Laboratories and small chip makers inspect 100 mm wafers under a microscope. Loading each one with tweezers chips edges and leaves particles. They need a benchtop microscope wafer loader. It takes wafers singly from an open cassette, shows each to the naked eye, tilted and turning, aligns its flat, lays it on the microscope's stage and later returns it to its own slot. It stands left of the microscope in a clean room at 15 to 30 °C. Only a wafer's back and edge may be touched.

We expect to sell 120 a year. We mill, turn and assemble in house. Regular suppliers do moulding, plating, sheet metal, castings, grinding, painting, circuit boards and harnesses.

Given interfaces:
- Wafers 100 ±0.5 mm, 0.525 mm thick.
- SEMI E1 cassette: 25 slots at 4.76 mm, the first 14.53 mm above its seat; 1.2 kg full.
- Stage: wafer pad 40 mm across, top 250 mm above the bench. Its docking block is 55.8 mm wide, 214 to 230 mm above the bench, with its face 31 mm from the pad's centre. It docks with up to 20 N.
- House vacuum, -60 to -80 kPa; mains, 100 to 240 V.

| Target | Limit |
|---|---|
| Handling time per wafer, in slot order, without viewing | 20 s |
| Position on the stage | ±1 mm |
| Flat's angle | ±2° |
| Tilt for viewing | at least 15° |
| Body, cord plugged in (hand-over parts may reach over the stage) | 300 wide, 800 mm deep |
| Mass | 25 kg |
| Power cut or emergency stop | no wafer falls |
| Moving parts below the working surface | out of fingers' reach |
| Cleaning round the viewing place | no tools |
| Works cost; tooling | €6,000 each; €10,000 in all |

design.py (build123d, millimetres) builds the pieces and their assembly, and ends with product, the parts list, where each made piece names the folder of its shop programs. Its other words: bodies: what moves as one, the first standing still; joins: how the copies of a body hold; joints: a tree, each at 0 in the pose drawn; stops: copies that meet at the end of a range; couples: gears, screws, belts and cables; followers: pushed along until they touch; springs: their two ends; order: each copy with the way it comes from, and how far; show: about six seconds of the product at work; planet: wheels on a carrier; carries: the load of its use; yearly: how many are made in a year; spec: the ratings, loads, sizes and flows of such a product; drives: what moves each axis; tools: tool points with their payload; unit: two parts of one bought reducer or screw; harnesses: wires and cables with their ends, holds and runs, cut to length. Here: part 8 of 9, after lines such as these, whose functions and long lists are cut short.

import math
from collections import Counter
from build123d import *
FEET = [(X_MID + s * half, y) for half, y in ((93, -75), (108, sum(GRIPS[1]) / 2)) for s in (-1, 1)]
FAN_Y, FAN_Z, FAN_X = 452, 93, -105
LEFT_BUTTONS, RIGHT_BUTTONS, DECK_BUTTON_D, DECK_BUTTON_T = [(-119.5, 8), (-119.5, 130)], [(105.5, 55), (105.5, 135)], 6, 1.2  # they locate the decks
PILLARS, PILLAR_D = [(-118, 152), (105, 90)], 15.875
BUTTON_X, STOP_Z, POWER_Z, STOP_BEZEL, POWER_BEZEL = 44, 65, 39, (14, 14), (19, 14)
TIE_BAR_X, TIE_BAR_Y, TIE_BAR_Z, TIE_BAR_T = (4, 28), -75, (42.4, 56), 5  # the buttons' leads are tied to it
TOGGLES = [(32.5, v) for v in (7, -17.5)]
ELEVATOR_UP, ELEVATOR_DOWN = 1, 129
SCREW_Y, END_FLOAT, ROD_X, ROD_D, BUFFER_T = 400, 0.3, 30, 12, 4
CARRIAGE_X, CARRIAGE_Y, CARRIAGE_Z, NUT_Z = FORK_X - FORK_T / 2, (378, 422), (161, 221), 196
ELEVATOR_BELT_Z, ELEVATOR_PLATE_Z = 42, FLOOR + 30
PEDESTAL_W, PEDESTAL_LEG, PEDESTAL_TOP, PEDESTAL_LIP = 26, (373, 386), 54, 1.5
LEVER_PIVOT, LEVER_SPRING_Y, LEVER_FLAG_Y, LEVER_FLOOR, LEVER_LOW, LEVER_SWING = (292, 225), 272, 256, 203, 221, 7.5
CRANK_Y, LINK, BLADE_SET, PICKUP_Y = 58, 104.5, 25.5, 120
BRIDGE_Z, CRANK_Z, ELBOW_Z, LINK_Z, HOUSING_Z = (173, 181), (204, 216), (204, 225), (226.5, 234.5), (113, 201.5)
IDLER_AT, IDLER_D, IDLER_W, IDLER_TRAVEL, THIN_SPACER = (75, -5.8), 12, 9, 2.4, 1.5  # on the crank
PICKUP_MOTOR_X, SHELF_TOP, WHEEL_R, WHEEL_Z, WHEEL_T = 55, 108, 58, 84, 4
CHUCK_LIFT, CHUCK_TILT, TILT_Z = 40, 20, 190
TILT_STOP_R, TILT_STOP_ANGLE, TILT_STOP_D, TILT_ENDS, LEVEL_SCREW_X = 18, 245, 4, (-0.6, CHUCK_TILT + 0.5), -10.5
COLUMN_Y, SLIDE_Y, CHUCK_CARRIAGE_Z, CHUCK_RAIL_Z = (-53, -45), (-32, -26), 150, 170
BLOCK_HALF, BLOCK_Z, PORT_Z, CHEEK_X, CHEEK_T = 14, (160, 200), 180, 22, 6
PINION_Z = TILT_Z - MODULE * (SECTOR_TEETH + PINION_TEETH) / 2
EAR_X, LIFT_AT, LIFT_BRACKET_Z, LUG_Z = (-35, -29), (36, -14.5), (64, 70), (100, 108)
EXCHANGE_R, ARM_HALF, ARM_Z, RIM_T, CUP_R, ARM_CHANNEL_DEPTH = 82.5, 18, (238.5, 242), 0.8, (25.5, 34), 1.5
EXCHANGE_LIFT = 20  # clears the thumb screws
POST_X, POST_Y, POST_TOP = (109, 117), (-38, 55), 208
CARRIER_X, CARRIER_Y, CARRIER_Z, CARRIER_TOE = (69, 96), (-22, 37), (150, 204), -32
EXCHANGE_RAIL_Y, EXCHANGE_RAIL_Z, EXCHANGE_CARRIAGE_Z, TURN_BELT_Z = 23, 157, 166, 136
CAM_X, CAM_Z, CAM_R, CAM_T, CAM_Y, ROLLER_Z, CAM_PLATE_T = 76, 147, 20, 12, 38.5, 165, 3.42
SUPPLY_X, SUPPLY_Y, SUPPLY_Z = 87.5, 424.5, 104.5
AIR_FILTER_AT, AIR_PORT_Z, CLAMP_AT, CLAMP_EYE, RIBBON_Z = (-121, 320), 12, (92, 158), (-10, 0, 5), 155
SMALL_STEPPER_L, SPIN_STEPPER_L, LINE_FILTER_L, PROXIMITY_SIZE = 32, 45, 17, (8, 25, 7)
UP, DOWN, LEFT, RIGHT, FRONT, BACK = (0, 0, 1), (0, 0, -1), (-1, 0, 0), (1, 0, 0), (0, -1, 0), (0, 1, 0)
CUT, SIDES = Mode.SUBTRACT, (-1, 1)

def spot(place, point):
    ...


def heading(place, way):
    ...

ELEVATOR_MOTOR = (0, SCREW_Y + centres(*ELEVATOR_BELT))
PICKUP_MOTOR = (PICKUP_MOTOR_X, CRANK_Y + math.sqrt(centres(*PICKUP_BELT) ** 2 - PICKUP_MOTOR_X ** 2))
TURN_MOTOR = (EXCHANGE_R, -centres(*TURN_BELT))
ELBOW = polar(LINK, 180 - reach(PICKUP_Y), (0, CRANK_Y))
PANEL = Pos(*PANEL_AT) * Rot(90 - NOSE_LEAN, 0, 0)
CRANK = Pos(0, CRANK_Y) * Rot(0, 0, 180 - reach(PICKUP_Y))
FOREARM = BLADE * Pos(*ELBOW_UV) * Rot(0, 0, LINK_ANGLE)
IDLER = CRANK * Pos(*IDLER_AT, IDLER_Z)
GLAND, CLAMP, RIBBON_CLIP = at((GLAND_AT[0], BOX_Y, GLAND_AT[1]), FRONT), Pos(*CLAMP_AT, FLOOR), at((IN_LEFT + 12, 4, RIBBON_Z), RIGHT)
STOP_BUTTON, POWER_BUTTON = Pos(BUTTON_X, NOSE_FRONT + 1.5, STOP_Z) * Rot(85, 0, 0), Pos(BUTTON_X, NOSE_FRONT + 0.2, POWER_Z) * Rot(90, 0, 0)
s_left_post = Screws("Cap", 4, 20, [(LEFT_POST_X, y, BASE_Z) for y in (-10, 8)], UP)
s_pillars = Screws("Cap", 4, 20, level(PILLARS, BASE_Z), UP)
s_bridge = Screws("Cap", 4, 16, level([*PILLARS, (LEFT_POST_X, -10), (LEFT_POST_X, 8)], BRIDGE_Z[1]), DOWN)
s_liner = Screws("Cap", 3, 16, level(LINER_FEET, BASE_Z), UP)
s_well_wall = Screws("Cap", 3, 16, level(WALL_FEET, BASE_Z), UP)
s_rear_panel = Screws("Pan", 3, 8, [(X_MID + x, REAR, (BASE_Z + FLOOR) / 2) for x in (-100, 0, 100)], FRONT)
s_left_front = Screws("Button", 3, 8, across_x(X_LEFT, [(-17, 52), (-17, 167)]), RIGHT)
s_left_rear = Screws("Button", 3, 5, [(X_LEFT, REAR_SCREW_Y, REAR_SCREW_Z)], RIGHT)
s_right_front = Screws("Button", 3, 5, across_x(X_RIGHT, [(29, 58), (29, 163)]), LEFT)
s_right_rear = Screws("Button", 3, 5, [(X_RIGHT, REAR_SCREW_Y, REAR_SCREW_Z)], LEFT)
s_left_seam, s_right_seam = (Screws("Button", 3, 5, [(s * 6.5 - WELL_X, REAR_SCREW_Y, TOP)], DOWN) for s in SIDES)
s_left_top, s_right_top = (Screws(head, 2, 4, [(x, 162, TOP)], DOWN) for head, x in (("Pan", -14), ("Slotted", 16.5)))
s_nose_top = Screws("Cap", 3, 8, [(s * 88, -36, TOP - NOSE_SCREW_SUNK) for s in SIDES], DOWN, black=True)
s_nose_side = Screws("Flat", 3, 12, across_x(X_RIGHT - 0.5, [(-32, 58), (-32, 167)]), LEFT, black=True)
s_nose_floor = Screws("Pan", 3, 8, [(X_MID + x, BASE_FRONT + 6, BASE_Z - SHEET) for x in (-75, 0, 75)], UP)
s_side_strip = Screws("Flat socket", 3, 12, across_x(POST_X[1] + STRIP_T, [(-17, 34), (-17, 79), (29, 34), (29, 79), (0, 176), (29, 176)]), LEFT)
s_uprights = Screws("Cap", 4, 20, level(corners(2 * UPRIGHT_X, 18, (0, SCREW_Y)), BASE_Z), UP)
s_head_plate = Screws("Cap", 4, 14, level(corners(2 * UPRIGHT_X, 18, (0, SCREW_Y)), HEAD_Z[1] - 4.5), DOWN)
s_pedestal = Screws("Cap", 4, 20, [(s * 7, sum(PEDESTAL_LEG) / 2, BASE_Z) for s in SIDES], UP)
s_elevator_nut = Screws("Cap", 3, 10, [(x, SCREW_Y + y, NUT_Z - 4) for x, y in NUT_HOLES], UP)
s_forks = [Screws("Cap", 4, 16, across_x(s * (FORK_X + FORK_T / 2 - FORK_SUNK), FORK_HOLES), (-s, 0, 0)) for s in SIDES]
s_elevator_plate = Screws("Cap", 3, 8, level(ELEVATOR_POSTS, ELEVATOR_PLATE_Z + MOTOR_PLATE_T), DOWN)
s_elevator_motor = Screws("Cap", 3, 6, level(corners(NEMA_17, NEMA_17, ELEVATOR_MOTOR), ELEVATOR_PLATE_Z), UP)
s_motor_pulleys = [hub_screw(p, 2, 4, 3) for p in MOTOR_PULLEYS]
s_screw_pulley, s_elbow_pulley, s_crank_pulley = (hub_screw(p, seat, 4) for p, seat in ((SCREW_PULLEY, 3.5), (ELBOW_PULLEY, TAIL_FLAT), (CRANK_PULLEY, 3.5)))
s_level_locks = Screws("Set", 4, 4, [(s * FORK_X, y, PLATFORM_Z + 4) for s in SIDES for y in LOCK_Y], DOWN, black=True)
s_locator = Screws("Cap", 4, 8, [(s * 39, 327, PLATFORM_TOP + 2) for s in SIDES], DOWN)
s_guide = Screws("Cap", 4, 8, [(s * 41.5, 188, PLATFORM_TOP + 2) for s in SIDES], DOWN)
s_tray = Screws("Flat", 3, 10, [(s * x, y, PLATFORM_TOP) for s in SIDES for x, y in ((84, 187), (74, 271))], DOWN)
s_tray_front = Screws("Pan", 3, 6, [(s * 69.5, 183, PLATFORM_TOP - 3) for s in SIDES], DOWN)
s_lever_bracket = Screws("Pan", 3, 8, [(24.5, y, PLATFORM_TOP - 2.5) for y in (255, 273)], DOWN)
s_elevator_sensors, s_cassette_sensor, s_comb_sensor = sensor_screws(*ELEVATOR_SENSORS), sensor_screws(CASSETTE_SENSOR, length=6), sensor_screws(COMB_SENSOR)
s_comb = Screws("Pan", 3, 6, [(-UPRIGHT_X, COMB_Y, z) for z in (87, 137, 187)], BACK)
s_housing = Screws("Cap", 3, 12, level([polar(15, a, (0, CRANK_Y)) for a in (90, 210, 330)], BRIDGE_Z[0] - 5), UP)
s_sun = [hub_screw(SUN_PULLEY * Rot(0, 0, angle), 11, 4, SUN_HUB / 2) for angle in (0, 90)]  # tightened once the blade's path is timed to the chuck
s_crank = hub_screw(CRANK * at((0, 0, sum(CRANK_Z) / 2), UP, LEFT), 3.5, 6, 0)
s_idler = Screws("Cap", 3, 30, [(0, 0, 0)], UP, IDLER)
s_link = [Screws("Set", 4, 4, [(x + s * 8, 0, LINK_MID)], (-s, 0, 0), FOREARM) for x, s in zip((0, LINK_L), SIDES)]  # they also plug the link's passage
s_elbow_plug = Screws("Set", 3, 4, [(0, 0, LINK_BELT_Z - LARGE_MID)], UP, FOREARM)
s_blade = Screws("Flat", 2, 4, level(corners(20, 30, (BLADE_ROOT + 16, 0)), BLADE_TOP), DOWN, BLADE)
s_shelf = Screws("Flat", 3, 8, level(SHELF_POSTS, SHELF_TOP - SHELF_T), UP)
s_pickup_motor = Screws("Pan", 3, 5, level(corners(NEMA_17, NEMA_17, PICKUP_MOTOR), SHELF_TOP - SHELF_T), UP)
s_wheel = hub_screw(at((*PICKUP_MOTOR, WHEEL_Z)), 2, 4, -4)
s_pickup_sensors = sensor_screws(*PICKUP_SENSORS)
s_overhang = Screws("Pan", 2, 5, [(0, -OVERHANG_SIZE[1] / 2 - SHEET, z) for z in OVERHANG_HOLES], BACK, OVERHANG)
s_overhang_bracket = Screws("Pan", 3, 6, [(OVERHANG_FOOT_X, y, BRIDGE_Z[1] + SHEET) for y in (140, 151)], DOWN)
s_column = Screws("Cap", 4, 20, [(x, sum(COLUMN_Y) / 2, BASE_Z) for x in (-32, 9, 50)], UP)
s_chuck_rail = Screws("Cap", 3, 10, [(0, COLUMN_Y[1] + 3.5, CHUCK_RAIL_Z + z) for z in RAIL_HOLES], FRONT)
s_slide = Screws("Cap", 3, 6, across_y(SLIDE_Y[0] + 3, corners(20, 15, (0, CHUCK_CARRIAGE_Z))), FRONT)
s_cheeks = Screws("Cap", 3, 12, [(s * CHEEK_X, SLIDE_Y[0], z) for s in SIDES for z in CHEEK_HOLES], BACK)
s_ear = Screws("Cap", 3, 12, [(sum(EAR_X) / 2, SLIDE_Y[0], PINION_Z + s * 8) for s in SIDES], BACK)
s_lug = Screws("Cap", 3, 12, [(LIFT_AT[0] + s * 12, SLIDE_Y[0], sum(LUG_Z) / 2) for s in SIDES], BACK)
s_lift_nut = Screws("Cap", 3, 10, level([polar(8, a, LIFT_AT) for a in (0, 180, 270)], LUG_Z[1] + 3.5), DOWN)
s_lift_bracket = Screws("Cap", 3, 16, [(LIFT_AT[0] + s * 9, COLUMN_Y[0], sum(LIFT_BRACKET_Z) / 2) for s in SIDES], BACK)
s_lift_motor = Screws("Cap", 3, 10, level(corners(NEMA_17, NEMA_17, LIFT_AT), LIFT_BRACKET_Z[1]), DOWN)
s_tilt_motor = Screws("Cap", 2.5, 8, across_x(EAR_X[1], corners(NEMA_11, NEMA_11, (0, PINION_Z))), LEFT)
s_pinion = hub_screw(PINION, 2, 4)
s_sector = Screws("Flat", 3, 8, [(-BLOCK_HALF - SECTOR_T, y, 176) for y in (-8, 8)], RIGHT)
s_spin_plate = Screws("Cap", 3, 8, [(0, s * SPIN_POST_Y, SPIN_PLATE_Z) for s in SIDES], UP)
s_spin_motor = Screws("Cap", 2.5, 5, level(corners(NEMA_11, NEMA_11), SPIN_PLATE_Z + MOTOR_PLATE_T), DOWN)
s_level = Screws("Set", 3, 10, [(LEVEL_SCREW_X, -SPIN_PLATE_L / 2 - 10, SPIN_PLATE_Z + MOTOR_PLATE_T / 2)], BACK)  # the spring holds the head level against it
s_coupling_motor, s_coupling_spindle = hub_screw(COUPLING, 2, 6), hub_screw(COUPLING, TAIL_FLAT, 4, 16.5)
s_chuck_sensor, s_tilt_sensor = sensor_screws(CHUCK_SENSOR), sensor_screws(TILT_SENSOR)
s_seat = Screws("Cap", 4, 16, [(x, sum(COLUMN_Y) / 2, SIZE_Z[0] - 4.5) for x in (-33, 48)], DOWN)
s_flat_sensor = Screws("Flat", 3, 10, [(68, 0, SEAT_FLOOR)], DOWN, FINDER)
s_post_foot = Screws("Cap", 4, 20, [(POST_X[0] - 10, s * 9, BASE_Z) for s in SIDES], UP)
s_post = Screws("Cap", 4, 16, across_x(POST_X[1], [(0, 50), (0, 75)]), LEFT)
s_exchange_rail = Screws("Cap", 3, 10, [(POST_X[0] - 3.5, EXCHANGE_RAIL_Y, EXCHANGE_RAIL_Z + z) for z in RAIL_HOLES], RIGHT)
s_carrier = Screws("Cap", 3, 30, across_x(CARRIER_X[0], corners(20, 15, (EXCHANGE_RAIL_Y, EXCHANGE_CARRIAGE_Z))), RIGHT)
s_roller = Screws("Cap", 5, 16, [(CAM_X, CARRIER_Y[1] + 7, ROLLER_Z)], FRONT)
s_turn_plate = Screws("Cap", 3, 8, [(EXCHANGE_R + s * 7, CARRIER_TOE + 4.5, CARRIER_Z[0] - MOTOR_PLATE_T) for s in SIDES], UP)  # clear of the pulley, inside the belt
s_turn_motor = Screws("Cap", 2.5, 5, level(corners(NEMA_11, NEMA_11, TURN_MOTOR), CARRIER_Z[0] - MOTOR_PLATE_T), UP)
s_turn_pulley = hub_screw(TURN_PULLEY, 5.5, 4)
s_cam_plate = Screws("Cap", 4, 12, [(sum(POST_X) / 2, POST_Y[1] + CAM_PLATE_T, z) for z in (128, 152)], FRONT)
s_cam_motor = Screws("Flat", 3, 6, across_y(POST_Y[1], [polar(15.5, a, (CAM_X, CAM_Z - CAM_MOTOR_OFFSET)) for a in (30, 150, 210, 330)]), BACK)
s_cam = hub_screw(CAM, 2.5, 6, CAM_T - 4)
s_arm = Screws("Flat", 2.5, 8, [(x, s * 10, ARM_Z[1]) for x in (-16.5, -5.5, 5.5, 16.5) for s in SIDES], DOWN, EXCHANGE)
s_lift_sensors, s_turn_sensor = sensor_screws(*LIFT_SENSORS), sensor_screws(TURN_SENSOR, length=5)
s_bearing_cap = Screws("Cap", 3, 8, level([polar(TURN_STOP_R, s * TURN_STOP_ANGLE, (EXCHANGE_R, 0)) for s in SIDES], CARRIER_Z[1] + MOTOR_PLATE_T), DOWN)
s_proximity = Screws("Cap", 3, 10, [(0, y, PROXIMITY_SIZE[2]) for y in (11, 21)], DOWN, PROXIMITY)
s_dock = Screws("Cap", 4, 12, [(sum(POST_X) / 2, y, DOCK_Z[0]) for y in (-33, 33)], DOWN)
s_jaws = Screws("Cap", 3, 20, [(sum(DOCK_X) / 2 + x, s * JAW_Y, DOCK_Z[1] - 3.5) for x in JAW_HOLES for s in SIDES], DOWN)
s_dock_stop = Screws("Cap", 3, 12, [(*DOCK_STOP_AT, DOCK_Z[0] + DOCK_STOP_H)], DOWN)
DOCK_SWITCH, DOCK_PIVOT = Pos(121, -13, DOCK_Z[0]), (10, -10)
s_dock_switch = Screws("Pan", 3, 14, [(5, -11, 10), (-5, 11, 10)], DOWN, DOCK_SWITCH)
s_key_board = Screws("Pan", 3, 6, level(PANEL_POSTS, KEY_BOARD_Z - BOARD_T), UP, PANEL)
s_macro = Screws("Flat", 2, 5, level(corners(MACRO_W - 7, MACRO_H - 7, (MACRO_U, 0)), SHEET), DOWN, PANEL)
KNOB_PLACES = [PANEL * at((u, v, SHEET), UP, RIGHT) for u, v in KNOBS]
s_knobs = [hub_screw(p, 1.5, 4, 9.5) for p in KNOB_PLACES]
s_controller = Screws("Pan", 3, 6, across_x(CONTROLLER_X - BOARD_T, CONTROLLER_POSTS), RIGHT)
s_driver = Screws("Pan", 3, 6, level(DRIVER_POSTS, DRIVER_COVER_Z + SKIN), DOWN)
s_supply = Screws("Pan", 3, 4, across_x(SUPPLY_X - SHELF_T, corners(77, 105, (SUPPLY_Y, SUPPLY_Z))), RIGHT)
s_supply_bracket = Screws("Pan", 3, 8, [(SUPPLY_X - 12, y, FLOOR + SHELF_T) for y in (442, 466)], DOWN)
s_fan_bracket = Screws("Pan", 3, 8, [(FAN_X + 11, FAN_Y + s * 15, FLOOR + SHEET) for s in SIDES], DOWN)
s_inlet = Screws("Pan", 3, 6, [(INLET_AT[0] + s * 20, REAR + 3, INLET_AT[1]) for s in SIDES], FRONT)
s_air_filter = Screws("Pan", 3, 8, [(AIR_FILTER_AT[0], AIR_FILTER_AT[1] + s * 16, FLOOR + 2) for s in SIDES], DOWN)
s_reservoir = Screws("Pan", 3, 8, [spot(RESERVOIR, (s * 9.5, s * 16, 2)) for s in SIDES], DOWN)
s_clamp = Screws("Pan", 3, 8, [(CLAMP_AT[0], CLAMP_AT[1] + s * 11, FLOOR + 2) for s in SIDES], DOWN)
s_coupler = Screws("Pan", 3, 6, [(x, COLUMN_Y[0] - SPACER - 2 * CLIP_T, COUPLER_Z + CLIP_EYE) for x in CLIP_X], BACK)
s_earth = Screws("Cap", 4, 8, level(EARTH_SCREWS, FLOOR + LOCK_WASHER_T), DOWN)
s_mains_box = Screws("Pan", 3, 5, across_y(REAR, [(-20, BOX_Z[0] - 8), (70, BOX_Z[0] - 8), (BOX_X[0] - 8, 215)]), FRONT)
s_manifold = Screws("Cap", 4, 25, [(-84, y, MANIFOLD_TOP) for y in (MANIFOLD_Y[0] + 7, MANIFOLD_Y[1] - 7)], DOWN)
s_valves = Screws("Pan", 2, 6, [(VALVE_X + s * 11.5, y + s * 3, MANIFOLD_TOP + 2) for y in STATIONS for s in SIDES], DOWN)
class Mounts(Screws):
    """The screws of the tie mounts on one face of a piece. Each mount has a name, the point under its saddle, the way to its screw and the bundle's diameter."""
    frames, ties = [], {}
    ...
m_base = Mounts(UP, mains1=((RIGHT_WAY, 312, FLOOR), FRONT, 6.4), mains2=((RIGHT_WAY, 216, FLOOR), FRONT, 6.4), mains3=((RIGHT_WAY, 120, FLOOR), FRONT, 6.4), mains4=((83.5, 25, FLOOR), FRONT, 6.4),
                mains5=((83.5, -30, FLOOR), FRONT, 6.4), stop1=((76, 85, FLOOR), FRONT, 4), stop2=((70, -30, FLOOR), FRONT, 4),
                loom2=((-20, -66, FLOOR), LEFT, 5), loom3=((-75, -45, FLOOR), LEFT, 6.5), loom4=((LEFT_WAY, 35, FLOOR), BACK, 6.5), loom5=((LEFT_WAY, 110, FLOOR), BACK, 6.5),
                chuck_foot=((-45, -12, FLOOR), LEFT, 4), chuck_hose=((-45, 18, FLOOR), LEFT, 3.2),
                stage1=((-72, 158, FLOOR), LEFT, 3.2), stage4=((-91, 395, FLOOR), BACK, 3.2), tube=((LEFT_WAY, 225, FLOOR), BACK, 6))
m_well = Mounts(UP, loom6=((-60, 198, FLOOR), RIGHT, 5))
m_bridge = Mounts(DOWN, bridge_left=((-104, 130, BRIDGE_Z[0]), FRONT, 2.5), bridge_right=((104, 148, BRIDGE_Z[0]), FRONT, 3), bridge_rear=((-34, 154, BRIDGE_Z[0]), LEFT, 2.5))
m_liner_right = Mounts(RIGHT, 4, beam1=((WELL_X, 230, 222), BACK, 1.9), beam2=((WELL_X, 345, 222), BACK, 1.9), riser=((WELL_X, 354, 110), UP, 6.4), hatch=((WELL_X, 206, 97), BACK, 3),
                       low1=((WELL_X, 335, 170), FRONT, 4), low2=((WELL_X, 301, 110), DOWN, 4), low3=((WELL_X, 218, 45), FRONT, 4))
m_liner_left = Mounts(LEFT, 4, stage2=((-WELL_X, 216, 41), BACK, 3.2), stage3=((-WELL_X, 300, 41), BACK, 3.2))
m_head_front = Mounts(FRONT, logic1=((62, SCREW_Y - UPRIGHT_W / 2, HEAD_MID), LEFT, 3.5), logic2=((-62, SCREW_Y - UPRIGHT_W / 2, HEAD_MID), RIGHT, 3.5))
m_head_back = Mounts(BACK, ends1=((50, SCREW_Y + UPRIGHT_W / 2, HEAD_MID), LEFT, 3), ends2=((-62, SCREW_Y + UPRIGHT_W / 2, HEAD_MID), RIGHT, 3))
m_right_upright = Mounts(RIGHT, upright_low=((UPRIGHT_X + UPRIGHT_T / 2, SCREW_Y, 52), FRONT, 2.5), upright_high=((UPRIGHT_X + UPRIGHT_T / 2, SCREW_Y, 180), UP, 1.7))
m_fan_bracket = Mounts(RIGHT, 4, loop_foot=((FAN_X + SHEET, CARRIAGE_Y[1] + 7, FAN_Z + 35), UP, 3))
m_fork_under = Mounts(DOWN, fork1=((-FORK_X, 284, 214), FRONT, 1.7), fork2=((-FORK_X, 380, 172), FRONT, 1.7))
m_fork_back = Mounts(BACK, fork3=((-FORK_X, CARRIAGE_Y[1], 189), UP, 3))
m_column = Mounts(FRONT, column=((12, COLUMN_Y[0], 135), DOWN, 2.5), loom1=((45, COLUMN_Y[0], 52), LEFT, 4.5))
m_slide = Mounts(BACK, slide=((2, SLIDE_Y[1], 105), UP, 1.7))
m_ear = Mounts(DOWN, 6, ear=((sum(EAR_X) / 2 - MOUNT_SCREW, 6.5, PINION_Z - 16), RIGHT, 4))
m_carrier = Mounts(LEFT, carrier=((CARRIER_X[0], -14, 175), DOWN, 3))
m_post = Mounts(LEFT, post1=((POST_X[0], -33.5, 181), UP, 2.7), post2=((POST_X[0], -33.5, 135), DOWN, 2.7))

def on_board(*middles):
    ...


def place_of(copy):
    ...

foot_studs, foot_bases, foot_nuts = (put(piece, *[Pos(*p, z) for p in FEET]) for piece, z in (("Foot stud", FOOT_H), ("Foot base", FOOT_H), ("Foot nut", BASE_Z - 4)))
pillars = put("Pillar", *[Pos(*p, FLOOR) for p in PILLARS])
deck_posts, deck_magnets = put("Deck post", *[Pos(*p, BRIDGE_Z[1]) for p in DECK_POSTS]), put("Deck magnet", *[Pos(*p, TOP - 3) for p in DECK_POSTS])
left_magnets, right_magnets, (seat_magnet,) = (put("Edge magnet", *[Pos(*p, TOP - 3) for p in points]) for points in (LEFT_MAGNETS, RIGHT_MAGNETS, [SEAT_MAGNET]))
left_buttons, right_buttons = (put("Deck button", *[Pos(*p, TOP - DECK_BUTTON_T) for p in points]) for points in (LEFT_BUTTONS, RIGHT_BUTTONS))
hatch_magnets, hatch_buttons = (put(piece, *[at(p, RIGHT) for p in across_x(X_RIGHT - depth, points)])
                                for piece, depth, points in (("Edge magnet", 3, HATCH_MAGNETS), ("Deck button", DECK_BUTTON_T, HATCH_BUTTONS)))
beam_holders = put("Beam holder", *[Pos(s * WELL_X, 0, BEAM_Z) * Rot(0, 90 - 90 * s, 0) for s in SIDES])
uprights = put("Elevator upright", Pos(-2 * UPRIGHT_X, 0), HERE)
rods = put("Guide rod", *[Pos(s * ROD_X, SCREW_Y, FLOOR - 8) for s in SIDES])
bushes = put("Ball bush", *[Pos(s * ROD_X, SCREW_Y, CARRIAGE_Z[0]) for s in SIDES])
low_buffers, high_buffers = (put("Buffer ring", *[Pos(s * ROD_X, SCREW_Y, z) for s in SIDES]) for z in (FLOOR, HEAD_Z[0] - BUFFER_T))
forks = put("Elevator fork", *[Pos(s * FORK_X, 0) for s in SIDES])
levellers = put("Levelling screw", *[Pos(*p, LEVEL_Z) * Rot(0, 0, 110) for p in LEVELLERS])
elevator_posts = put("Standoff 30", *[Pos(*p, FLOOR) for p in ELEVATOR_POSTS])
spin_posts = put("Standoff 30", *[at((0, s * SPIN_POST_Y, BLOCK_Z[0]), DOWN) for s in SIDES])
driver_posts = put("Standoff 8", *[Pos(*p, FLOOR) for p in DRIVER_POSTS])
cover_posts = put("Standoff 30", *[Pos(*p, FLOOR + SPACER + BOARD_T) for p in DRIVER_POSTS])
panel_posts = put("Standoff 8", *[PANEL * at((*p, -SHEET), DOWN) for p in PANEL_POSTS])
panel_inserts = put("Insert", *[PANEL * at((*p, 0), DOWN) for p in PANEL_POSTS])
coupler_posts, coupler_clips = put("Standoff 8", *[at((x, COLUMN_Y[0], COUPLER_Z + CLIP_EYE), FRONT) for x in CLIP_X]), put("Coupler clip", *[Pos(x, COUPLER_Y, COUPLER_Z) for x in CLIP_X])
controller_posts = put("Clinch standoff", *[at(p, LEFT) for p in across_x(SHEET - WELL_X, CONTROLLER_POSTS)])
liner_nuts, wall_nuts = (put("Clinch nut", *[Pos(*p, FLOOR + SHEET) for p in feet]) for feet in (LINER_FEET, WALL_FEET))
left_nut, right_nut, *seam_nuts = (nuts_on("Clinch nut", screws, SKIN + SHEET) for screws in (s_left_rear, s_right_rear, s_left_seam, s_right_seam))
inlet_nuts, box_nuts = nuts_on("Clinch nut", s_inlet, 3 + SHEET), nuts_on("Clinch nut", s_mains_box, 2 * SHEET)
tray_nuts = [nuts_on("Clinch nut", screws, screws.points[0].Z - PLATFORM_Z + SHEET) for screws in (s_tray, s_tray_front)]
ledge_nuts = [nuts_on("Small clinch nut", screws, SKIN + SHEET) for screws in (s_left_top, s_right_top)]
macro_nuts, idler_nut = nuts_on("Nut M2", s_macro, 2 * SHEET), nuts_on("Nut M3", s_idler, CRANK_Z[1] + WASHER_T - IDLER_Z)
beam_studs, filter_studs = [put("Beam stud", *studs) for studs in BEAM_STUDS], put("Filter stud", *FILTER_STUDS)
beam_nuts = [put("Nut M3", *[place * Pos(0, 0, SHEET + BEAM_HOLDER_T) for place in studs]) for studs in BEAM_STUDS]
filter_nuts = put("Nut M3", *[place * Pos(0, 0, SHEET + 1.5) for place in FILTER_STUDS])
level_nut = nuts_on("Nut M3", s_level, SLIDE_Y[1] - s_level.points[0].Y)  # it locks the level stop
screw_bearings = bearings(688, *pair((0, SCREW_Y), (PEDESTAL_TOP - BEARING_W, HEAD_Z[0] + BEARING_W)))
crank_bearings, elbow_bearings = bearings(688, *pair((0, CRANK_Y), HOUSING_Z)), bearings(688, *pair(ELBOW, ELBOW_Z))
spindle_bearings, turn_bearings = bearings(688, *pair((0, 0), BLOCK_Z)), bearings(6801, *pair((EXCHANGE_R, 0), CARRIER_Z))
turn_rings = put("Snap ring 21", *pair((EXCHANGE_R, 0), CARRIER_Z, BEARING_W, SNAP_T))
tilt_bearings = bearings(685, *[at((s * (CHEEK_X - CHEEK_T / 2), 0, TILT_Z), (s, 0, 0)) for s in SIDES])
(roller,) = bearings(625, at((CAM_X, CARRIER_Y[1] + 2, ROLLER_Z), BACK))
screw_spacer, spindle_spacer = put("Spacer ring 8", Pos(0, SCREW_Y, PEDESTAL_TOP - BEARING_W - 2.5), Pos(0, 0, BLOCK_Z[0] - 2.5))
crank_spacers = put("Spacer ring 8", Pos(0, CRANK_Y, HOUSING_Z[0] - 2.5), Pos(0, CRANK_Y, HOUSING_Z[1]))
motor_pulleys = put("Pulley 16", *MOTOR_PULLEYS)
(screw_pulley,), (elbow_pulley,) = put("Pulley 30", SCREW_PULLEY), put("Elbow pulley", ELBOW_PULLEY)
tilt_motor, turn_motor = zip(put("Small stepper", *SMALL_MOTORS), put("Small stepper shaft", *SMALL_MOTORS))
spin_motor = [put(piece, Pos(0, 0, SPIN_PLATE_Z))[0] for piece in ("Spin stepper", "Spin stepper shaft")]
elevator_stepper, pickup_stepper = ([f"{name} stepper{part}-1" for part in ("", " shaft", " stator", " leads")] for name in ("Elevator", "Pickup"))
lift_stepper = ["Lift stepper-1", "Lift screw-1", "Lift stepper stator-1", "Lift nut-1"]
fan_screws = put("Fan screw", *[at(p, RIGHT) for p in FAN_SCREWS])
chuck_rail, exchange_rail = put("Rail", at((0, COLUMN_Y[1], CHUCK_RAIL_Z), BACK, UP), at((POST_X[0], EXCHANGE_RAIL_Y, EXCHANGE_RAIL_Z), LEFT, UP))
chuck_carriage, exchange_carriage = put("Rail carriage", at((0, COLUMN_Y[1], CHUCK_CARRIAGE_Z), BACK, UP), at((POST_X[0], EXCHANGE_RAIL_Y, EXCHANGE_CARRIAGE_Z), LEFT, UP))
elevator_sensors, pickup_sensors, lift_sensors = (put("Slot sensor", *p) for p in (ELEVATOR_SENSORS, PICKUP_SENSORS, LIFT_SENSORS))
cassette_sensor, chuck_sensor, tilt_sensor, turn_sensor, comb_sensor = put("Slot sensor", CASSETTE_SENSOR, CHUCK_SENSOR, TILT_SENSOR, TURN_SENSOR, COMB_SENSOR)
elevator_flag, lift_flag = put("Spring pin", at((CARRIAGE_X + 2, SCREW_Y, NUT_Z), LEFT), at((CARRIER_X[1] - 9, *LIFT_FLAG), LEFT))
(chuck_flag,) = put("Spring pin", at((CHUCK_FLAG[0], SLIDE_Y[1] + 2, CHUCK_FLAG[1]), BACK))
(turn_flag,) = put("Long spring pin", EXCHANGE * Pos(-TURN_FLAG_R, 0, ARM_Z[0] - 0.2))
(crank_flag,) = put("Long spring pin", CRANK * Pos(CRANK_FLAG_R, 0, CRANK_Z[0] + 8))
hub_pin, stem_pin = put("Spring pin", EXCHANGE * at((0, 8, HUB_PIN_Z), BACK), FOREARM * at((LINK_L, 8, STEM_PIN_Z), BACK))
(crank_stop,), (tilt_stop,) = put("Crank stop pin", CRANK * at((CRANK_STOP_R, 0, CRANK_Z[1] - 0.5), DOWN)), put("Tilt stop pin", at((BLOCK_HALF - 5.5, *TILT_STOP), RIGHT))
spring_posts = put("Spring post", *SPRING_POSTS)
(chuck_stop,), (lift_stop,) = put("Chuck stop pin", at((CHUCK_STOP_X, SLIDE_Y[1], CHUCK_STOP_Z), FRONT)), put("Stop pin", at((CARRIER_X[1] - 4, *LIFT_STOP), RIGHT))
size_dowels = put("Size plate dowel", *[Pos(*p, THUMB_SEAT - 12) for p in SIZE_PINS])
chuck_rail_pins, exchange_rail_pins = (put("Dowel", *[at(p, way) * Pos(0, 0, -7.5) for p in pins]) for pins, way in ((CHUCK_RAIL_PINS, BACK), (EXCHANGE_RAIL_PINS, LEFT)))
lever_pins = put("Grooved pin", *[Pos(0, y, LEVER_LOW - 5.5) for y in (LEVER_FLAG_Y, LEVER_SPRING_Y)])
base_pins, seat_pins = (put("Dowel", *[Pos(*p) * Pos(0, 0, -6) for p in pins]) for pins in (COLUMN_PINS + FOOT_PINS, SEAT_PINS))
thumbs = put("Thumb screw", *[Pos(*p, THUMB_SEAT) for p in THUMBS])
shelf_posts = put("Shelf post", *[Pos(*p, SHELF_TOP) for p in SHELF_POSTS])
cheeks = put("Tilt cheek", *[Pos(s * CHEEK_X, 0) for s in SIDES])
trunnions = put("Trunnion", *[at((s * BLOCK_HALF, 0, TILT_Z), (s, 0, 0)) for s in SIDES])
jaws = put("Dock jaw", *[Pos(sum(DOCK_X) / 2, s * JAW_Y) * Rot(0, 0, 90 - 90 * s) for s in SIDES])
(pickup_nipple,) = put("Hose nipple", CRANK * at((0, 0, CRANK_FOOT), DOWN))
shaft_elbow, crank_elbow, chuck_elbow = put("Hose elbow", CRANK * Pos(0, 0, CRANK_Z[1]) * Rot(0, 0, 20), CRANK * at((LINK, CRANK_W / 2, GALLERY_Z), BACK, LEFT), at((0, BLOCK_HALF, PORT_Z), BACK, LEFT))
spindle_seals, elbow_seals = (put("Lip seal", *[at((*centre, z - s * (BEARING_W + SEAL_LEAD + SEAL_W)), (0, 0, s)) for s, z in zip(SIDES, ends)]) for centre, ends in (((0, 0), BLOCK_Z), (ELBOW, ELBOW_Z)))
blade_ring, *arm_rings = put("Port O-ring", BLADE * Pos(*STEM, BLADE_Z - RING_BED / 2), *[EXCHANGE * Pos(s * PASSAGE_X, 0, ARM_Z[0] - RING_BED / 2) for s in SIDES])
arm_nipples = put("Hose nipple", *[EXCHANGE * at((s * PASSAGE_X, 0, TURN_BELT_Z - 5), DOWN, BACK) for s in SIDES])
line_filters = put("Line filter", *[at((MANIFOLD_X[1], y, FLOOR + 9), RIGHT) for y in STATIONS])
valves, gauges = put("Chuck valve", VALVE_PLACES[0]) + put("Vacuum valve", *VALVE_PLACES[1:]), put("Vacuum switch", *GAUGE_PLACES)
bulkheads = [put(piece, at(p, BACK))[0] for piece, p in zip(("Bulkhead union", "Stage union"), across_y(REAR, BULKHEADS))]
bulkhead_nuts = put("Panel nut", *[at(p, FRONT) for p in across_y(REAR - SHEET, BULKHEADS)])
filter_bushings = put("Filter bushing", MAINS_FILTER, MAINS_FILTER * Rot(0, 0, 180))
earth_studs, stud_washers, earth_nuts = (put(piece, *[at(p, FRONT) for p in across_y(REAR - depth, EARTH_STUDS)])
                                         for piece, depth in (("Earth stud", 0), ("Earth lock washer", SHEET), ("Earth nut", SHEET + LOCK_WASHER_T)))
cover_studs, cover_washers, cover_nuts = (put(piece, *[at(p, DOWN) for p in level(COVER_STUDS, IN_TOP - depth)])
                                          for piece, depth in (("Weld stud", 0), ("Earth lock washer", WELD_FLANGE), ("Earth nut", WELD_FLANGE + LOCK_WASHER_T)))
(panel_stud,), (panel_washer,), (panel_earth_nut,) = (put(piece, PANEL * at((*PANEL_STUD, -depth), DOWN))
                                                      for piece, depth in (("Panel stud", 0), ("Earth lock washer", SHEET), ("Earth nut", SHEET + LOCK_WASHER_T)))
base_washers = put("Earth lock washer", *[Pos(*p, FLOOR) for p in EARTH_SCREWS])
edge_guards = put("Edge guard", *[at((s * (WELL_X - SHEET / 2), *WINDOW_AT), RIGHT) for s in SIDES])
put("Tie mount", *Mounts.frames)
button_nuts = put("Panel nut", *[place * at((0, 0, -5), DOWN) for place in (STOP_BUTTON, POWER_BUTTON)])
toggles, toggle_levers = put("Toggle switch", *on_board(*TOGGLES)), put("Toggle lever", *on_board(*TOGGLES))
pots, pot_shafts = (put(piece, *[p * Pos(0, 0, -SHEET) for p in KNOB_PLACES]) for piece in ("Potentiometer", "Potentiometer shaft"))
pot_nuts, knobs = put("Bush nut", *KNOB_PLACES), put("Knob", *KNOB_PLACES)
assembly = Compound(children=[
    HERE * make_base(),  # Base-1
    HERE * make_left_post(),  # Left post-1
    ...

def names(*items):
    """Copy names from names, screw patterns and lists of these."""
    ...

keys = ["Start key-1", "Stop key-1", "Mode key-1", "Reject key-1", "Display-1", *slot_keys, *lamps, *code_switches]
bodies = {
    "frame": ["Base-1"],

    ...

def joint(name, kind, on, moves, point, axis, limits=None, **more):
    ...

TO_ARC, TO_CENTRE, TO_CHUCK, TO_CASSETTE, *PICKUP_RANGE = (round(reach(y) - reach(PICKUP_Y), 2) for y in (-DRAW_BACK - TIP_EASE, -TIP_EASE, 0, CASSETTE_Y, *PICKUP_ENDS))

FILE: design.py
joints = [
    joint("elevator", "slide", "frame", "elevator", (0, SCREW_Y, NUT_Z), UP, (-ELEVATOR_DOWN, ELEVATOR_UP)),
    joint("elevator screw", "hinge", "frame", "elevator screw", (0, SCREW_Y, PEDESTAL_TOP), UP),
    joint("elevator motor", "hinge", "frame", "elevator rotor", (*ELEVATOR_MOTOR, ELEVATOR_PLATE_Z), UP),
    joint("cassette lever", "hinge", "elevator", "cassette lever", (0, *LEVER_PIVOT), RIGHT, (0, LEVER_SWING)),
    joint("pickup", "hinge", "frame", "crank", (0, CRANK_Y, HOUSING_Z[1]), DOWN, PICKUP_RANGE),
    joint("pickup elbow", "hinge", "crank", "pickup arm", (*ELBOW, CRANK_Z[1]), UP),
    joint("belt idler", "hinge", "crank", "belt idler", spot(IDLER, (0, 0, IDLER_W / 2)), UP),
    joint("pickup motor", "hinge", "frame", "pickup rotor", (*PICKUP_MOTOR, SHELF_TOP), DOWN),
    joint("chuck lift", "slide", "frame", "chuck slide", (0, SLIDE_Y[0], CHUCK_CARRIAGE_Z), UP, (0, CHUCK_LIFT)),
    joint("lift screw", "hinge", "frame", "lift screw", (*LIFT_AT, LIFT_BRACKET_Z[0]), UP),
    joint("chuck tilt", "hinge", "chuck slide", "chuck head", (0, 0, TILT_Z), RIGHT, (0, TILT_ENDS[1]), after={"chuck lift": CHUCK_LIFT}),
    joint("tilt motor", "hinge", "chuck slide", "tilt rotor", (EAR_X[0], 0, PINION_Z), RIGHT),
    joint("chuck spin", "hinge", "chuck head", "chuck", (0, 0, PORT_Z), UP),
    joint("lift cam", "hinge", "frame", "lift cam", (CAM_X, POST_Y[1], CAM_Z), BACK, (0, 180)),
    joint("exchange lift", "slide", "frame", "exchange carrier", (CARRIER_X[1], EXCHANGE_RAIL_Y, EXCHANGE_CARRIAGE_Z), UP, (0, EXCHANGE_LIFT)),
    joint("cam roller", "hinge", "exchange carrier", "cam roller", (CAM_X, CAM_Y + 3, ROLLER_Z), BACK),
    joint("exchange turn", "hinge", "exchange carrier", "exchange arm", (EXCHANGE_R, 0, CARRIER_Z[1]), UP, (0, 180), after={"lift cam": 180}),
    joint("turn motor", "hinge", "exchange carrier", "turn rotor", (*TURN_MOTOR, CARRIER_Z[0]), UP),
    joint("dock switch", "hinge", "frame", "dock lever", spot(DOCK_SWITCH, (*DOCK_PIVOT, 6)), UP, (0, 4)),  # the microscope's stage presses it
    joint("fan", "hinge", "frame", "fan rotor", (FAN_X - 10, FAN_Y, FAN_Z), RIGHT),
    joint("emergency stop", "slide", "frame", "emergency cap", STOP_BUTTON.position, BACK, (0, 1.5)),
    joint("power", "slide", "frame", "power cap", POWER_BUTTON.position, BACK, (0, 1.5)),
    *[joint(f"knob {k + 1}", "hinge", "frame", f"knob {k + 1}", p.position, heading(PANEL, UP), (-150, 150)) for k, p in enumerate(KNOB_PLACES)],
    *[joint(f"toggle {k + 1}", "hinge", "frame", f"toggle {k + 1}", spot(p, (0, 0, 9)), RIGHT, (-20, 20), holds_by=[toggles[k], toggle_levers[k]]) for k, p in enumerate(on_board(*TOGGLES))],
]


def step(way, travel, *items):
    return {"put": names(*items), "from": list(way), "travel": travel}


def lead_in(item, *path):
    return {"put": names(item), "path": [list(move) for move in path]}


def drive_in(*patterns):
    return [step(heading(s.frame, -s.way), s.length + 2, s) for s in patterns]


def fit(way, travel, item, *patterns):
    return [step(way, travel, item), *drive_in(*patterns)]


def from_both_ends(travel, *pairs):
    return [step(way, travel, item) for items in pairs for way, item in zip((DOWN, UP), items)]


def mount(*patterns):
    return [one for screws in patterns for one in fit(tuple(-screws.way), 5, screws.mounts, screws)]


def group(name, first, *steps):
    return {"group": name, "steps": [{"put": names(first)}, *[s for item in steps for s in (item if isinstance(item, list) else [item])]]}


def earth_point(k):
    return [step(DOWN, 12, items[k]) for items in (cover_studs, cover_washers, cover_nuts)]


def laid_on(belt):
    return {"put": [belt], "in_place": "wound"}


# Bearings are pressed by their tight ring, and hubs with the shaft's other end on the anvil, so that no force passes through the balls
OUT, IN = heading(PANEL, UP), heading(PANEL, DOWN)
order = [
    {"put": ["Base-1"]},
    *[s for k in range(len(FEET)) for s in (group(f"foot {k}", [foot_studs[k], foot_bases[k]], step(UP, 30, foot_nuts[k])), step(DOWN, 30, f"@foot {k}"))],

    *mount(m_base),

    # Elevator
    step(UP, 10, base_pins[:2]), step(UP, 20, rods), step(UP, 210, low_buffers),
    group("carriage", "Elevator carriage-1", step(DOWN, 60, bushes), step(DOWN, 80, "Elevator screw-1", "Elevator nut-1"), step(DOWN, 190, s_elevator_nut),
          from_both_ends(30, screw_bearings), step(DOWN, 30, "Screw pedestal-1"), step(DOWN, 30, screw_spacer), fit(DOWN, 30, screw_pulley, s_screw_pulley),
          fit(LEFT, 10, forks[0], s_forks[0]), fit(RIGHT, 10, forks[1], s_forks[1]), step(RIGHT, 20, elevator_flag), fit(LEFT, 10, comb_sensor, s_comb_sensor), mount(m_fork_under, m_fork_back)),
    group("upright", uprights[1], fit(LEFT, 10, elevator_sensors, s_elevator_sensors), mount(m_right_upright)), group("comb", uprights[0], fit(FRONT, 10, "Slot comb-1", s_comb)),
    *fit(UP, 220, "@carriage", s_pedestal), step(UP, 220, "@comb"), *fit(UP, 220, "@upright", s_uprights),
    group("elevator head", "Elevator head-1", step(DOWN, 10, high_buffers), mount(m_head_front, m_head_back)), *fit(UP, 20, "@elevator head", s_head_plate),
    step(UP, 10, elevator_posts),
    group("elevator motor", "Elevator motor plate-1", fit(UP, 30, elevator_stepper, s_elevator_motor), fit(DOWN, 20, motor_pulleys[0], s_motor_pulleys[0])),
    *fit(UP, 210, "@elevator motor", s_elevator_plate), laid_on("Elevator belt-1"),

    # Fan and vacuum
    group("fan", "Fan bracket-1", step(LEFT, 10, "Fan frame-1", "Fan rotor-1", "Fan leads-1"), step(RIGHT, 20, fan_screws), step(LEFT, 5, "Fan gasket-1"), mount(m_fan_bracket)), *fit(UP, 220, "@fan", s_fan_bracket),
    *fit(UP, 10, base_washers, s_earth), *fit(UP, 10, "Vacuum filter-1", s_air_filter), *fit(UP, 10, "Cable clamp-1", s_clamp),
    group("reservoir", "Vacuum reservoir-1", step(BACK, 8, "Non-return valve-1")), *fit(UP, 10, "@reservoir", s_reservoir),
    group("manifold", "Manifold-1", step(RIGHT, 6, line_filters), step(BACK, 8, "Push-in fitting-1"), step(UP, 8, gauges), fit(UP, 40, valves, s_valves)), *fit(UP, 10, "@manifold", s_manifold),

    # Cassette well, boards and supply
    step(UP, 10, driver_posts), step(UP, 30, "Driver board-1"), step(UP, 10, cover_posts),
    group("liner", "Well liner-1", step(LEFT, 5, "Liner strip-1"), step(RIGHT, 12, controller_posts), step(UP, 5, liner_nuts), step(RIGHT, 20, beam_studs[0]), step(LEFT, 20, beam_studs[1]),
          step(BACK, 8, "Grommet-1"), step(RIGHT, 6, edge_guards), mount(m_liner_left, m_liner_right)),
    lead_in("@liner", (0, 0, 110), (0, -110, 0), (0, 0, 120)), *drive_in(s_liner),
    *fit(LEFT, 40, "Controller board-1", s_controller),
    group("supply", "Supply bracket-1", fit(RIGHT, 10, "Power supply-1", s_supply)), *fit(UP, 220, "@supply", s_supply_bracket),

    # Chuck
    group("spindle", "Chuck spindle-1", step(UP, 12, "Chuck hub-1"), step(DOWN, 55, spindle_bearings[1])),
    group("spin motor", "Spin motor plate-1", fit(DOWN, 25, spin_motor, s_spin_motor)),
    *[group(f"cheek {k}", cheeks[k], step((-s, 0, 0), 8, tilt_bearings[k])) for k, s in enumerate(SIDES)],
    group("spindle gallery", "Spindle sleeve-1", from_both_ends(6, spindle_seals)),
    group("chuck head", "Spindle block-1", step(RIGHT, 8, tilt_stop), step(DOWN, 8, spring_posts[1]), step(LEFT, 8, trunnions[0]), step(RIGHT, 8, trunnions[1]),
          step(UP, 40, "@spindle gallery"), step(BACK, 6, chuck_elbow), step(UP, 55, "@spindle"), step(DOWN, 20, spindle_bearings[0]),
          step(UP, 5, "Chuck O-ring-1"), step(UP, 10, "Chuck-1"), step(DOWN, 15, spindle_spacer), step(DOWN, 10, spin_posts),
          fit(DOWN, 35, "Coupling-1", s_coupling_spindle), fit(DOWN, 25, "@spin motor", s_spin_plate, s_coupling_motor), fit(LEFT, 15, "Tilt sector-1", s_sector), step(LEFT, 10, "@cheek 0"), step(RIGHT, 10, "@cheek 1")),

    group("tilt motor", "Tilt motor ear-1", fit(LEFT, 25, tilt_motor, s_tilt_motor), fit(RIGHT, 15, "Tilt pinion-1", s_pinion), mount(m_ear)),
    group("slide", "Chuck slide-1", step(FRONT, 10, chuck_flag, chuck_stop), fit(BACK, 10, "Nut lug-1", s_lug, s_level), step(BACK, 8, level_nut, spring_posts[0]), mount(m_slide)),
    group("lift motor", "Lift bracket-1", fit(DOWN, 110, lift_stepper, s_lift_motor)),
    group("chuck unit", "Chuck column-1", mount(m_column), step(UP, 10, seat_pins), step(BACK, 10, chuck_rail_pins), fit(BACK, 10, chuck_rail, s_chuck_rail), step(UP, 100, chuck_carriage), fit(BACK, 10, chuck_sensor, s_chuck_sensor), fit(BACK, 25, "@slide", s_slide),
          fit(BACK, 10, tilt_sensor, s_tilt_sensor), fit(BACK, 60, "@lift motor", s_lift_bracket, s_lift_nut), fit(BACK, 50, "@chuck head", s_cheeks), fit(LEFT, 30, "@tilt motor", s_ear), step(RIGHT, 15, "Tilt spring-1")),
    *fit(UP, 220, "@chuck unit", s_column),

    # Pickup
    *fit(UP, 10, "Left post-1", s_left_post), step(UP, 10, pillars[0]), step(DOWN, 22, s_pillars.copies[0]),
    group("pickup motor", "Motor shelf-1", fit(UP, 40, pickup_stepper, s_pickup_motor), fit(DOWN, 35, motor_pulleys[1], s_motor_pulleys[1])),
    group("crank shaft", "Crank shaft-1", step(UP, 25, crank_bearings[1])), group("housing", "Crank housing-1", step(UP, 110, "@crank shaft"), step(DOWN, 30, crank_bearings[0])),
    group("link", "Pickup link-1", fit(DOWN, 12, "Elbow shaft-1", s_elbow_plug), step(DOWN, 40, elbow_bearings[1]), step(UP, 15, "Blade seat-1"), fit(heading(FOREARM, BACK), 20, stem_pin, *s_link)),
    group("gallery", "Seal sleeve-1", from_both_ends(6, elbow_seals)),
    group("idler", ["Belt idler-1", "Idler core-1"], drive_in(s_idler), step(UP, 25, "Idler spacer-1")),
    group("crank", "Crank-1", step(UP, 20, "@gallery"), step(DOWN, 15, crank_flag, crank_stop), step(DOWN, 25, "@idler"), step(UP, 10, "Idler washer-1"), step(UP, 10, idler_nut),
          step(heading(CRANK, BACK), 6, crank_elbow), step(UP, 45, "@link"), step(DOWN, 25, elbow_bearings[0]), step(DOWN, 25, "Elbow spacer-1"), fit(DOWN, 25, elbow_pulley, s_elbow_pulley)),
    group("overhang sensor", "Overhang bracket-1", fit(BACK, 5, "Overhang sensor-1", s_overhang)),
    group("pickup unit", "Bridge-1", mount(m_bridge), fit(DOWN, 55, "@housing", s_housing), step(DOWN, 25, crank_spacers[0]), step(UP, 20, crank_spacers[1]), fit(DOWN, 25, "Crank pulley-1", s_crank_pulley), step(DOWN, 10, shelf_posts),
          fit(DOWN, 60, "@pickup motor", s_shelf), laid_on("Pickup belt-1"), fit(DOWN, 20, "Hand wheel-1", s_wheel), fit(UP, 10, pickup_sensors, s_pickup_sensors), fit(UP, 40, "Sun pulley-1", *s_sun),
          step(UP, 10, deck_posts), step(UP, 5, deck_magnets), fit(UP, 40, "@crank", s_crank), laid_on("Link belt-1"), step(UP, 6, shaft_elbow), step(DOWN, 6, pickup_nipple),
          fit(UP, 10, "@overhang sensor", s_overhang_bracket)),
    lead_in("@pickup unit", (0, 0, 0.5), (0, -12, 0), (-12, 0, 0), (0, 0, 200)), step(UP, 18, s_bridge.copies[0], s_bridge.copies[2:]),
    group("well wall", "Well wall-1", step(UP, 5, wall_nuts), step(DOWN, 5, ledge_nuts)), lead_in("@well wall", (0, 0, 0.5), (0, 35.1, 0), (0, 0, 220)), *drive_in(s_well_wall), *mount(m_well),
    group("left beam", beam_holders[0], step(LEFT, 8, "Beam emitter-1")), step(LEFT, 40, "@left beam"), step(LEFT, 5, beam_nuts[0]),
    group("right beam", beam_holders[1], step(RIGHT, 8, "Beam receiver-1")), step(RIGHT, 40, "@right beam"), step(RIGHT, 5, beam_nuts[1]),

    # Exchange unit
    group("turn shaft", "Exchange shaft-1", step(DOWN, 75, turn_bearings[1])), group("hub", "Exchange hub-1", step(DOWN, 10, turn_flag)),
    group("turn motor", "Turn motor plate-1", fit(UP, 25, turn_motor, s_turn_motor), fit(DOWN, 20, motor_pulleys[2], s_motor_pulleys[2])),
    group("carrier", "Exchange carrier-1", mount(m_carrier), from_both_ends(8, turn_rings), step(RIGHT, 15, lift_flag, lift_stop), step(UP, 90, "@turn shaft"), step(DOWN, 30, turn_bearings[0]),
          fit(UP, 40, "Bearing cap-1", s_bearing_cap), fit(UP, 10, turn_sensor, s_turn_sensor), fit(UP, 10, "Proximity switch-1", s_proximity), step(UP, 35, "@hub"), step(BACK, 20, hub_pin),
          step(DOWN, 6, arm_nipples), step(DOWN, 30, "Spacer ring 12-1"), fit(DOWN, 30, "Turn pulley-1", s_turn_pulley), step(FRONT, 20, "@turn motor"),
          laid_on("Turn belt-1"), drive_in(s_turn_plate), step(BACK, 5, "Roller spacer-1"), fit(BACK, 8, roller, s_roller)),
    group("cam motor", "Cam plate-1", fit(BACK, 25, ["Cam motor-1", "Cam motor shaft-1"], s_cam_motor), fit(FRONT, 20, "Lift cam-1", s_cam)),
    group("exchange unit", "Exchange post-1", mount(m_post), fit(LEFT, 10, "Post foot-1", s_post), step(LEFT, 10, exchange_rail_pins), fit(LEFT, 10, exchange_rail, s_exchange_rail), step(UP, 70, exchange_carriage), fit(LEFT, 10, lift_sensors, s_lift_sensors),
          fit(LEFT, 30, "@carrier", s_carrier), fit(DOWN, 130, "@cam motor", s_cam_plate), fit(RIGHT, 10, "Side strip-1", s_side_strip)),
    step(RIGHT, 90, "@exchange unit"), step(DOWN, 20, base_pins[2:]), *drive_in(s_post_foot), step(RIGHT, 40, pillars[1]), step(DOWN, 22, s_pillars.copies[1]), step(UP, 70, s_bridge.copies[1]),
    *fit(UP, 40, "Dock plate-1", s_dock), *fit(UP, 30, ["Dock switch-1", "Dock lever-1", "Dock roller-1"], s_dock_switch), *fit(UP, 30, "Dock stop-1", s_dock_stop), *fit(UP, 30, jaws, s_jaws),

    # Rear panel and wiring
    group("mains box", "Mains box-1", step(FRONT, 5, box_nuts), step(FRONT, 10, "Cable gland-1"), step(BACK, 10, "Gland nut-1")),
    group("rear panel", "Rear panel-1", step(BACK, 14, earth_studs, filter_studs), step(RIGHT, 5, left_nut), step(LEFT, 5, right_nut), step(DOWN, 5, seam_nuts), step(FRONT, 5, inlet_nuts),
          fit(BACK, 40, "Mains inlet-1", s_inlet), step(BACK, 25, bulkheads), step(FRONT, 25, bulkhead_nuts), step(FRONT, 12, stud_washers),
          step(FRONT, 12, earth_nuts), step(FRONT, 10, "Mains filter-1", filter_bushings), step(FRONT, 5, filter_nuts), fit(FRONT, 40, "@mains box", s_mains_box)),
    *fit(BACK, 90, "@rear panel", s_rear_panel), step(RIGHT, 5, "Ribbon clip-1"),
    step(FRONT, 10, coupler_posts), group("coupler", "Mains socket-1", step(LEFT, 40, coupler_clips)), *fit(FRONT, 20, "@coupler", s_coupler),
    group("seat", "Size plate seat-1", step(UP, 10, size_dowels, seat_magnet), fit(UP, 10, "Flat sensor-1", s_flat_sensor)), *fit(UP, 30, "@seat", s_seat),

    # Platform
    lead_in("Driver cover-1", (0, 0, 40), (0, -44, 0), (0, 0, 140)), *drive_in(s_driver),
    group("lever", "Cassette lever-1", step(DOWN, 15, lever_pins)),
    group("cassette switch", "Lever bracket-1", fit(UP, 30, cassette_sensor, s_cassette_sensor), step(UP, 30, "Lever spring-1"), step(UP, 30, "@lever"), step(LEFT, 15, "Lever pivot-1")),
    group("tray", "Platform tray-1", step(DOWN, 5, tray_nuts)), group("platform", "Platform-1", fit(DOWN, 10, "@tray", s_tray, s_tray_front), fit(DOWN, 20, "@cassette switch", s_lever_bracket)),
    step(UP, 50, "@platform"), step(UP, 15, levellers), *drive_in(s_level_locks), *fit(UP, 10, "Bar locator-1", s_locator), *fit(UP, 10, "Stepped guide-1", s_guide),

    # Covers
    group("left cover", "Left cover-1", earth_point(0), step(UP, 5, left_magnets)), *fit(LEFT, 150, "@left cover", s_left_front, s_left_rear, s_left_top, s_left_seam),
    group("right cover", "Right cover-1", earth_point(1), step(RIGHT, 5, hatch_magnets), step(UP, 5, right_magnets)),
    lead_in("@right cover", (5, 0, 0), (0, 0, 10), (225, 0, 0)), *drive_in(s_right_front, s_right_rear, s_right_top, s_right_seam),
    group("hatch lid", "Hatch lid-1", step(LEFT, 5, hatch_buttons)), step(RIGHT, 10, "@hatch lid"),
    group("key board", "Key board-1", step(OUT, 15, keys[::2]), step(OUT, 15, keys[1::2]), *[step(OUT, 15, unit) for unit in zip(toggles + pots, toggle_levers + pot_shafts)]),
    group("panel", "Panel-1", step(OUT, 10, panel_stud), fit(OUT, 5, "Macro panel-1", s_macro), step(IN, 5, macro_nuts)),
    group("nose", "Nose-1", step(IN, 8, panel_inserts), step(heading(STOP_BUTTON, UP), 30, "Emergency button-1", "Emergency cap-1"), step(heading(STOP_BUTTON, DOWN), 25, button_nuts[0]),
          step(FRONT, 30, "Power button-1", "Power cap-1"), step(BACK, 25, button_nuts[1]), step(BACK, 10, "Terminal boot-1"), step(IN, 120, "@panel"), step(IN, 10, panel_posts),
          step(IN, 10, panel_washer), step(IN, 10, panel_earth_nut), fit(IN, 120, "@key board", s_key_board), step(OUT, 20, pot_nuts), fit(OUT, 20, knobs, *s_knobs)),
    step(LEFT, 15, "Mains plug-1"), *fit(FRONT, 100, "@nose", s_nose_top, s_nose_side), *fit(DOWN, 20, "Nose floor-1", s_nose_floor), step(BACK, 20, "Cord plug-1"),

    # What touches the wafer
    group("left deck", "Left deck-1", step(DOWN, 5, left_buttons)), lead_in("@left deck", (0, 0, DECK_BUTTON_T + 0.1), (-40, 0, 0), (0, 0, 20)),
    group("right deck", "Right deck-1", step(DOWN, 5, right_buttons)), lead_in("@right deck", (0, 0, DECK_BUTTON_T + 0.1), (22, 0, 0), (0, 0, 20)),
    step(UP, 5, blade_ring, arm_rings),
    group("exchange arm", "Exchange arm-1", step(DOWN, 5, "Arm foil-1")), *fit(UP, 20, "@exchange arm", s_arm),
    group("blade", "Pickup blade-1", step(DOWN, 5, "Blade foil-1"), step(UP, 5, "Pickup pad-1")), *fit(UP, 20, "@blade", s_blade),
    step(UP, 20, "Size plate-1"), step(UP, 20, thumbs),
]


# ---------------------------------------------------------------- wiring and vacuum lines
# Mains 100 to 240 V, 1.5 A at most: cord > inlet with a T 2.5 A fuse > filter > jacketed cable > coupler on the chuck's column > both poles of the power button > same way back > supply.
# Earth: inlet > its own stud on the rear panel; second stud > filter and supply; third stud > base > the control panel's stud; fourth and fifth > the covers.
# The supply's 0 V is earthed to the base, from a twin ferrule, so that mains on a low-voltage wire blows the fuse.
# The decks, the hatch lid and the side strip have no earth wire: outside the mains box, the jacket ends only inside the coupler's hoods and the power button's boot.
# 24 V, 4.5 A: supply > controller board (0.7 A, fuse 1 A), and supply > emergency button > driver board (3 A, fuse 4 A), so that a stop keeps the suction.
# A relay on the driver board holds itself through that button. After a stop the motors stay dead until the stop/reset key is pressed, and then home.
# A transistor behind the relay conducts only after the contacts have settled, and charges the drivers' capacitors with 1.2 A.
# 5 V, 0.5 A: converter on the controller board > fuse 0.75 A > slot sensors, overhang sensor, beam and key board.
# Driver board: J3 lift, spin, turn and tilt steppers; J4 cam motor and pickup stepper; J5 elevator stepper; J2 ribbon to the controller.
# Controller board: J3 ribbon to the keys; J4 sensors of chuck, flat and exchange arm, and the dock switch, which frees the exchange;
# J5 five valves and five vacuum switches; J6 pickup and overhang sensors and beam emitter; J7 elevator ends and beam receiver; J8 cassette and comb sensors; J9 fan.
# The overhang sensor stops the elevator's descent. It is read while the blade is out; the pick's step of 2 brings no further wafer down to the well's edge.
# The beam, pulsed at 1 kHz, stops the rise. It is read only when the platform has passed it; no wafer is at its level before.
# Vacuum, -60 to -80 kPa: chuck, both ends of the exchange arm, pickup, and the right union for the stage > line filters > valves > manifold > filter > reservoir > non-return valve > left union.
# Only the chuck tilts a wafer, so its valve is normally open. Without power it keeps its suction, while the other four shut their level pads off from the reservoir.

HOLDS = Mounts.ties | {name: {"by": copy, "at": spot(place, point), "along": FRONT} for name, copy, place, point in (
    ("gland", "Cable gland-1", GLAND, (0, 0, 12)), ("clamp", "Cable clamp-1", CLAMP, CLAMP_EYE), ("clip", "Ribbon clip-1", RIBBON_CLIP, (0, 0, 2)))}
HOLDS["pillar"] = {"by": "tape", "on": pillars[0], "at": (PILLARS[0][0] + PILLAR_D / 2 + 0.6, PILLARS[0][1], RIBBON_Z), "along": FRONT, "row": UP}
HOLDS["supply_face"] = {"by": "tape", "on": "Power supply-1", "at": (113, SUPPLY_Y - 49.8, 100), "along": DOWN}
HOLDS |= {name: {"tie": "Nose-1", "at": (x, TIE_BAR_Y, z), "along": LEFT} for name, x, z in (("nose_mains", 10, POWER_Z), ("nose_stop", 17, TIE_BAR_Z[1] + 1.8))}


def end(copy, by, place, point, out, row=RIGHT, **more):
    return {"on": copy, "by": by, "at": spot(place, point), "out": heading(place, out), "row": heading(place, row), **more}


def plug(socket, **more):
    return {"board": f"{socket.board}-1", "ref": socket.ref, **more}


def sensor_leads(copy):
    return end(copy, "lead", place_of(copy), (0, -10, 1.75), FRONT)


def motor_leads(motor, side, length=SMALL_STEPPER_L):
    return end(motor[0], "lead", place_of(motor[0]) * Rot(0, 0, side), (14, 0, 5 - length), RIGHT, BACK)
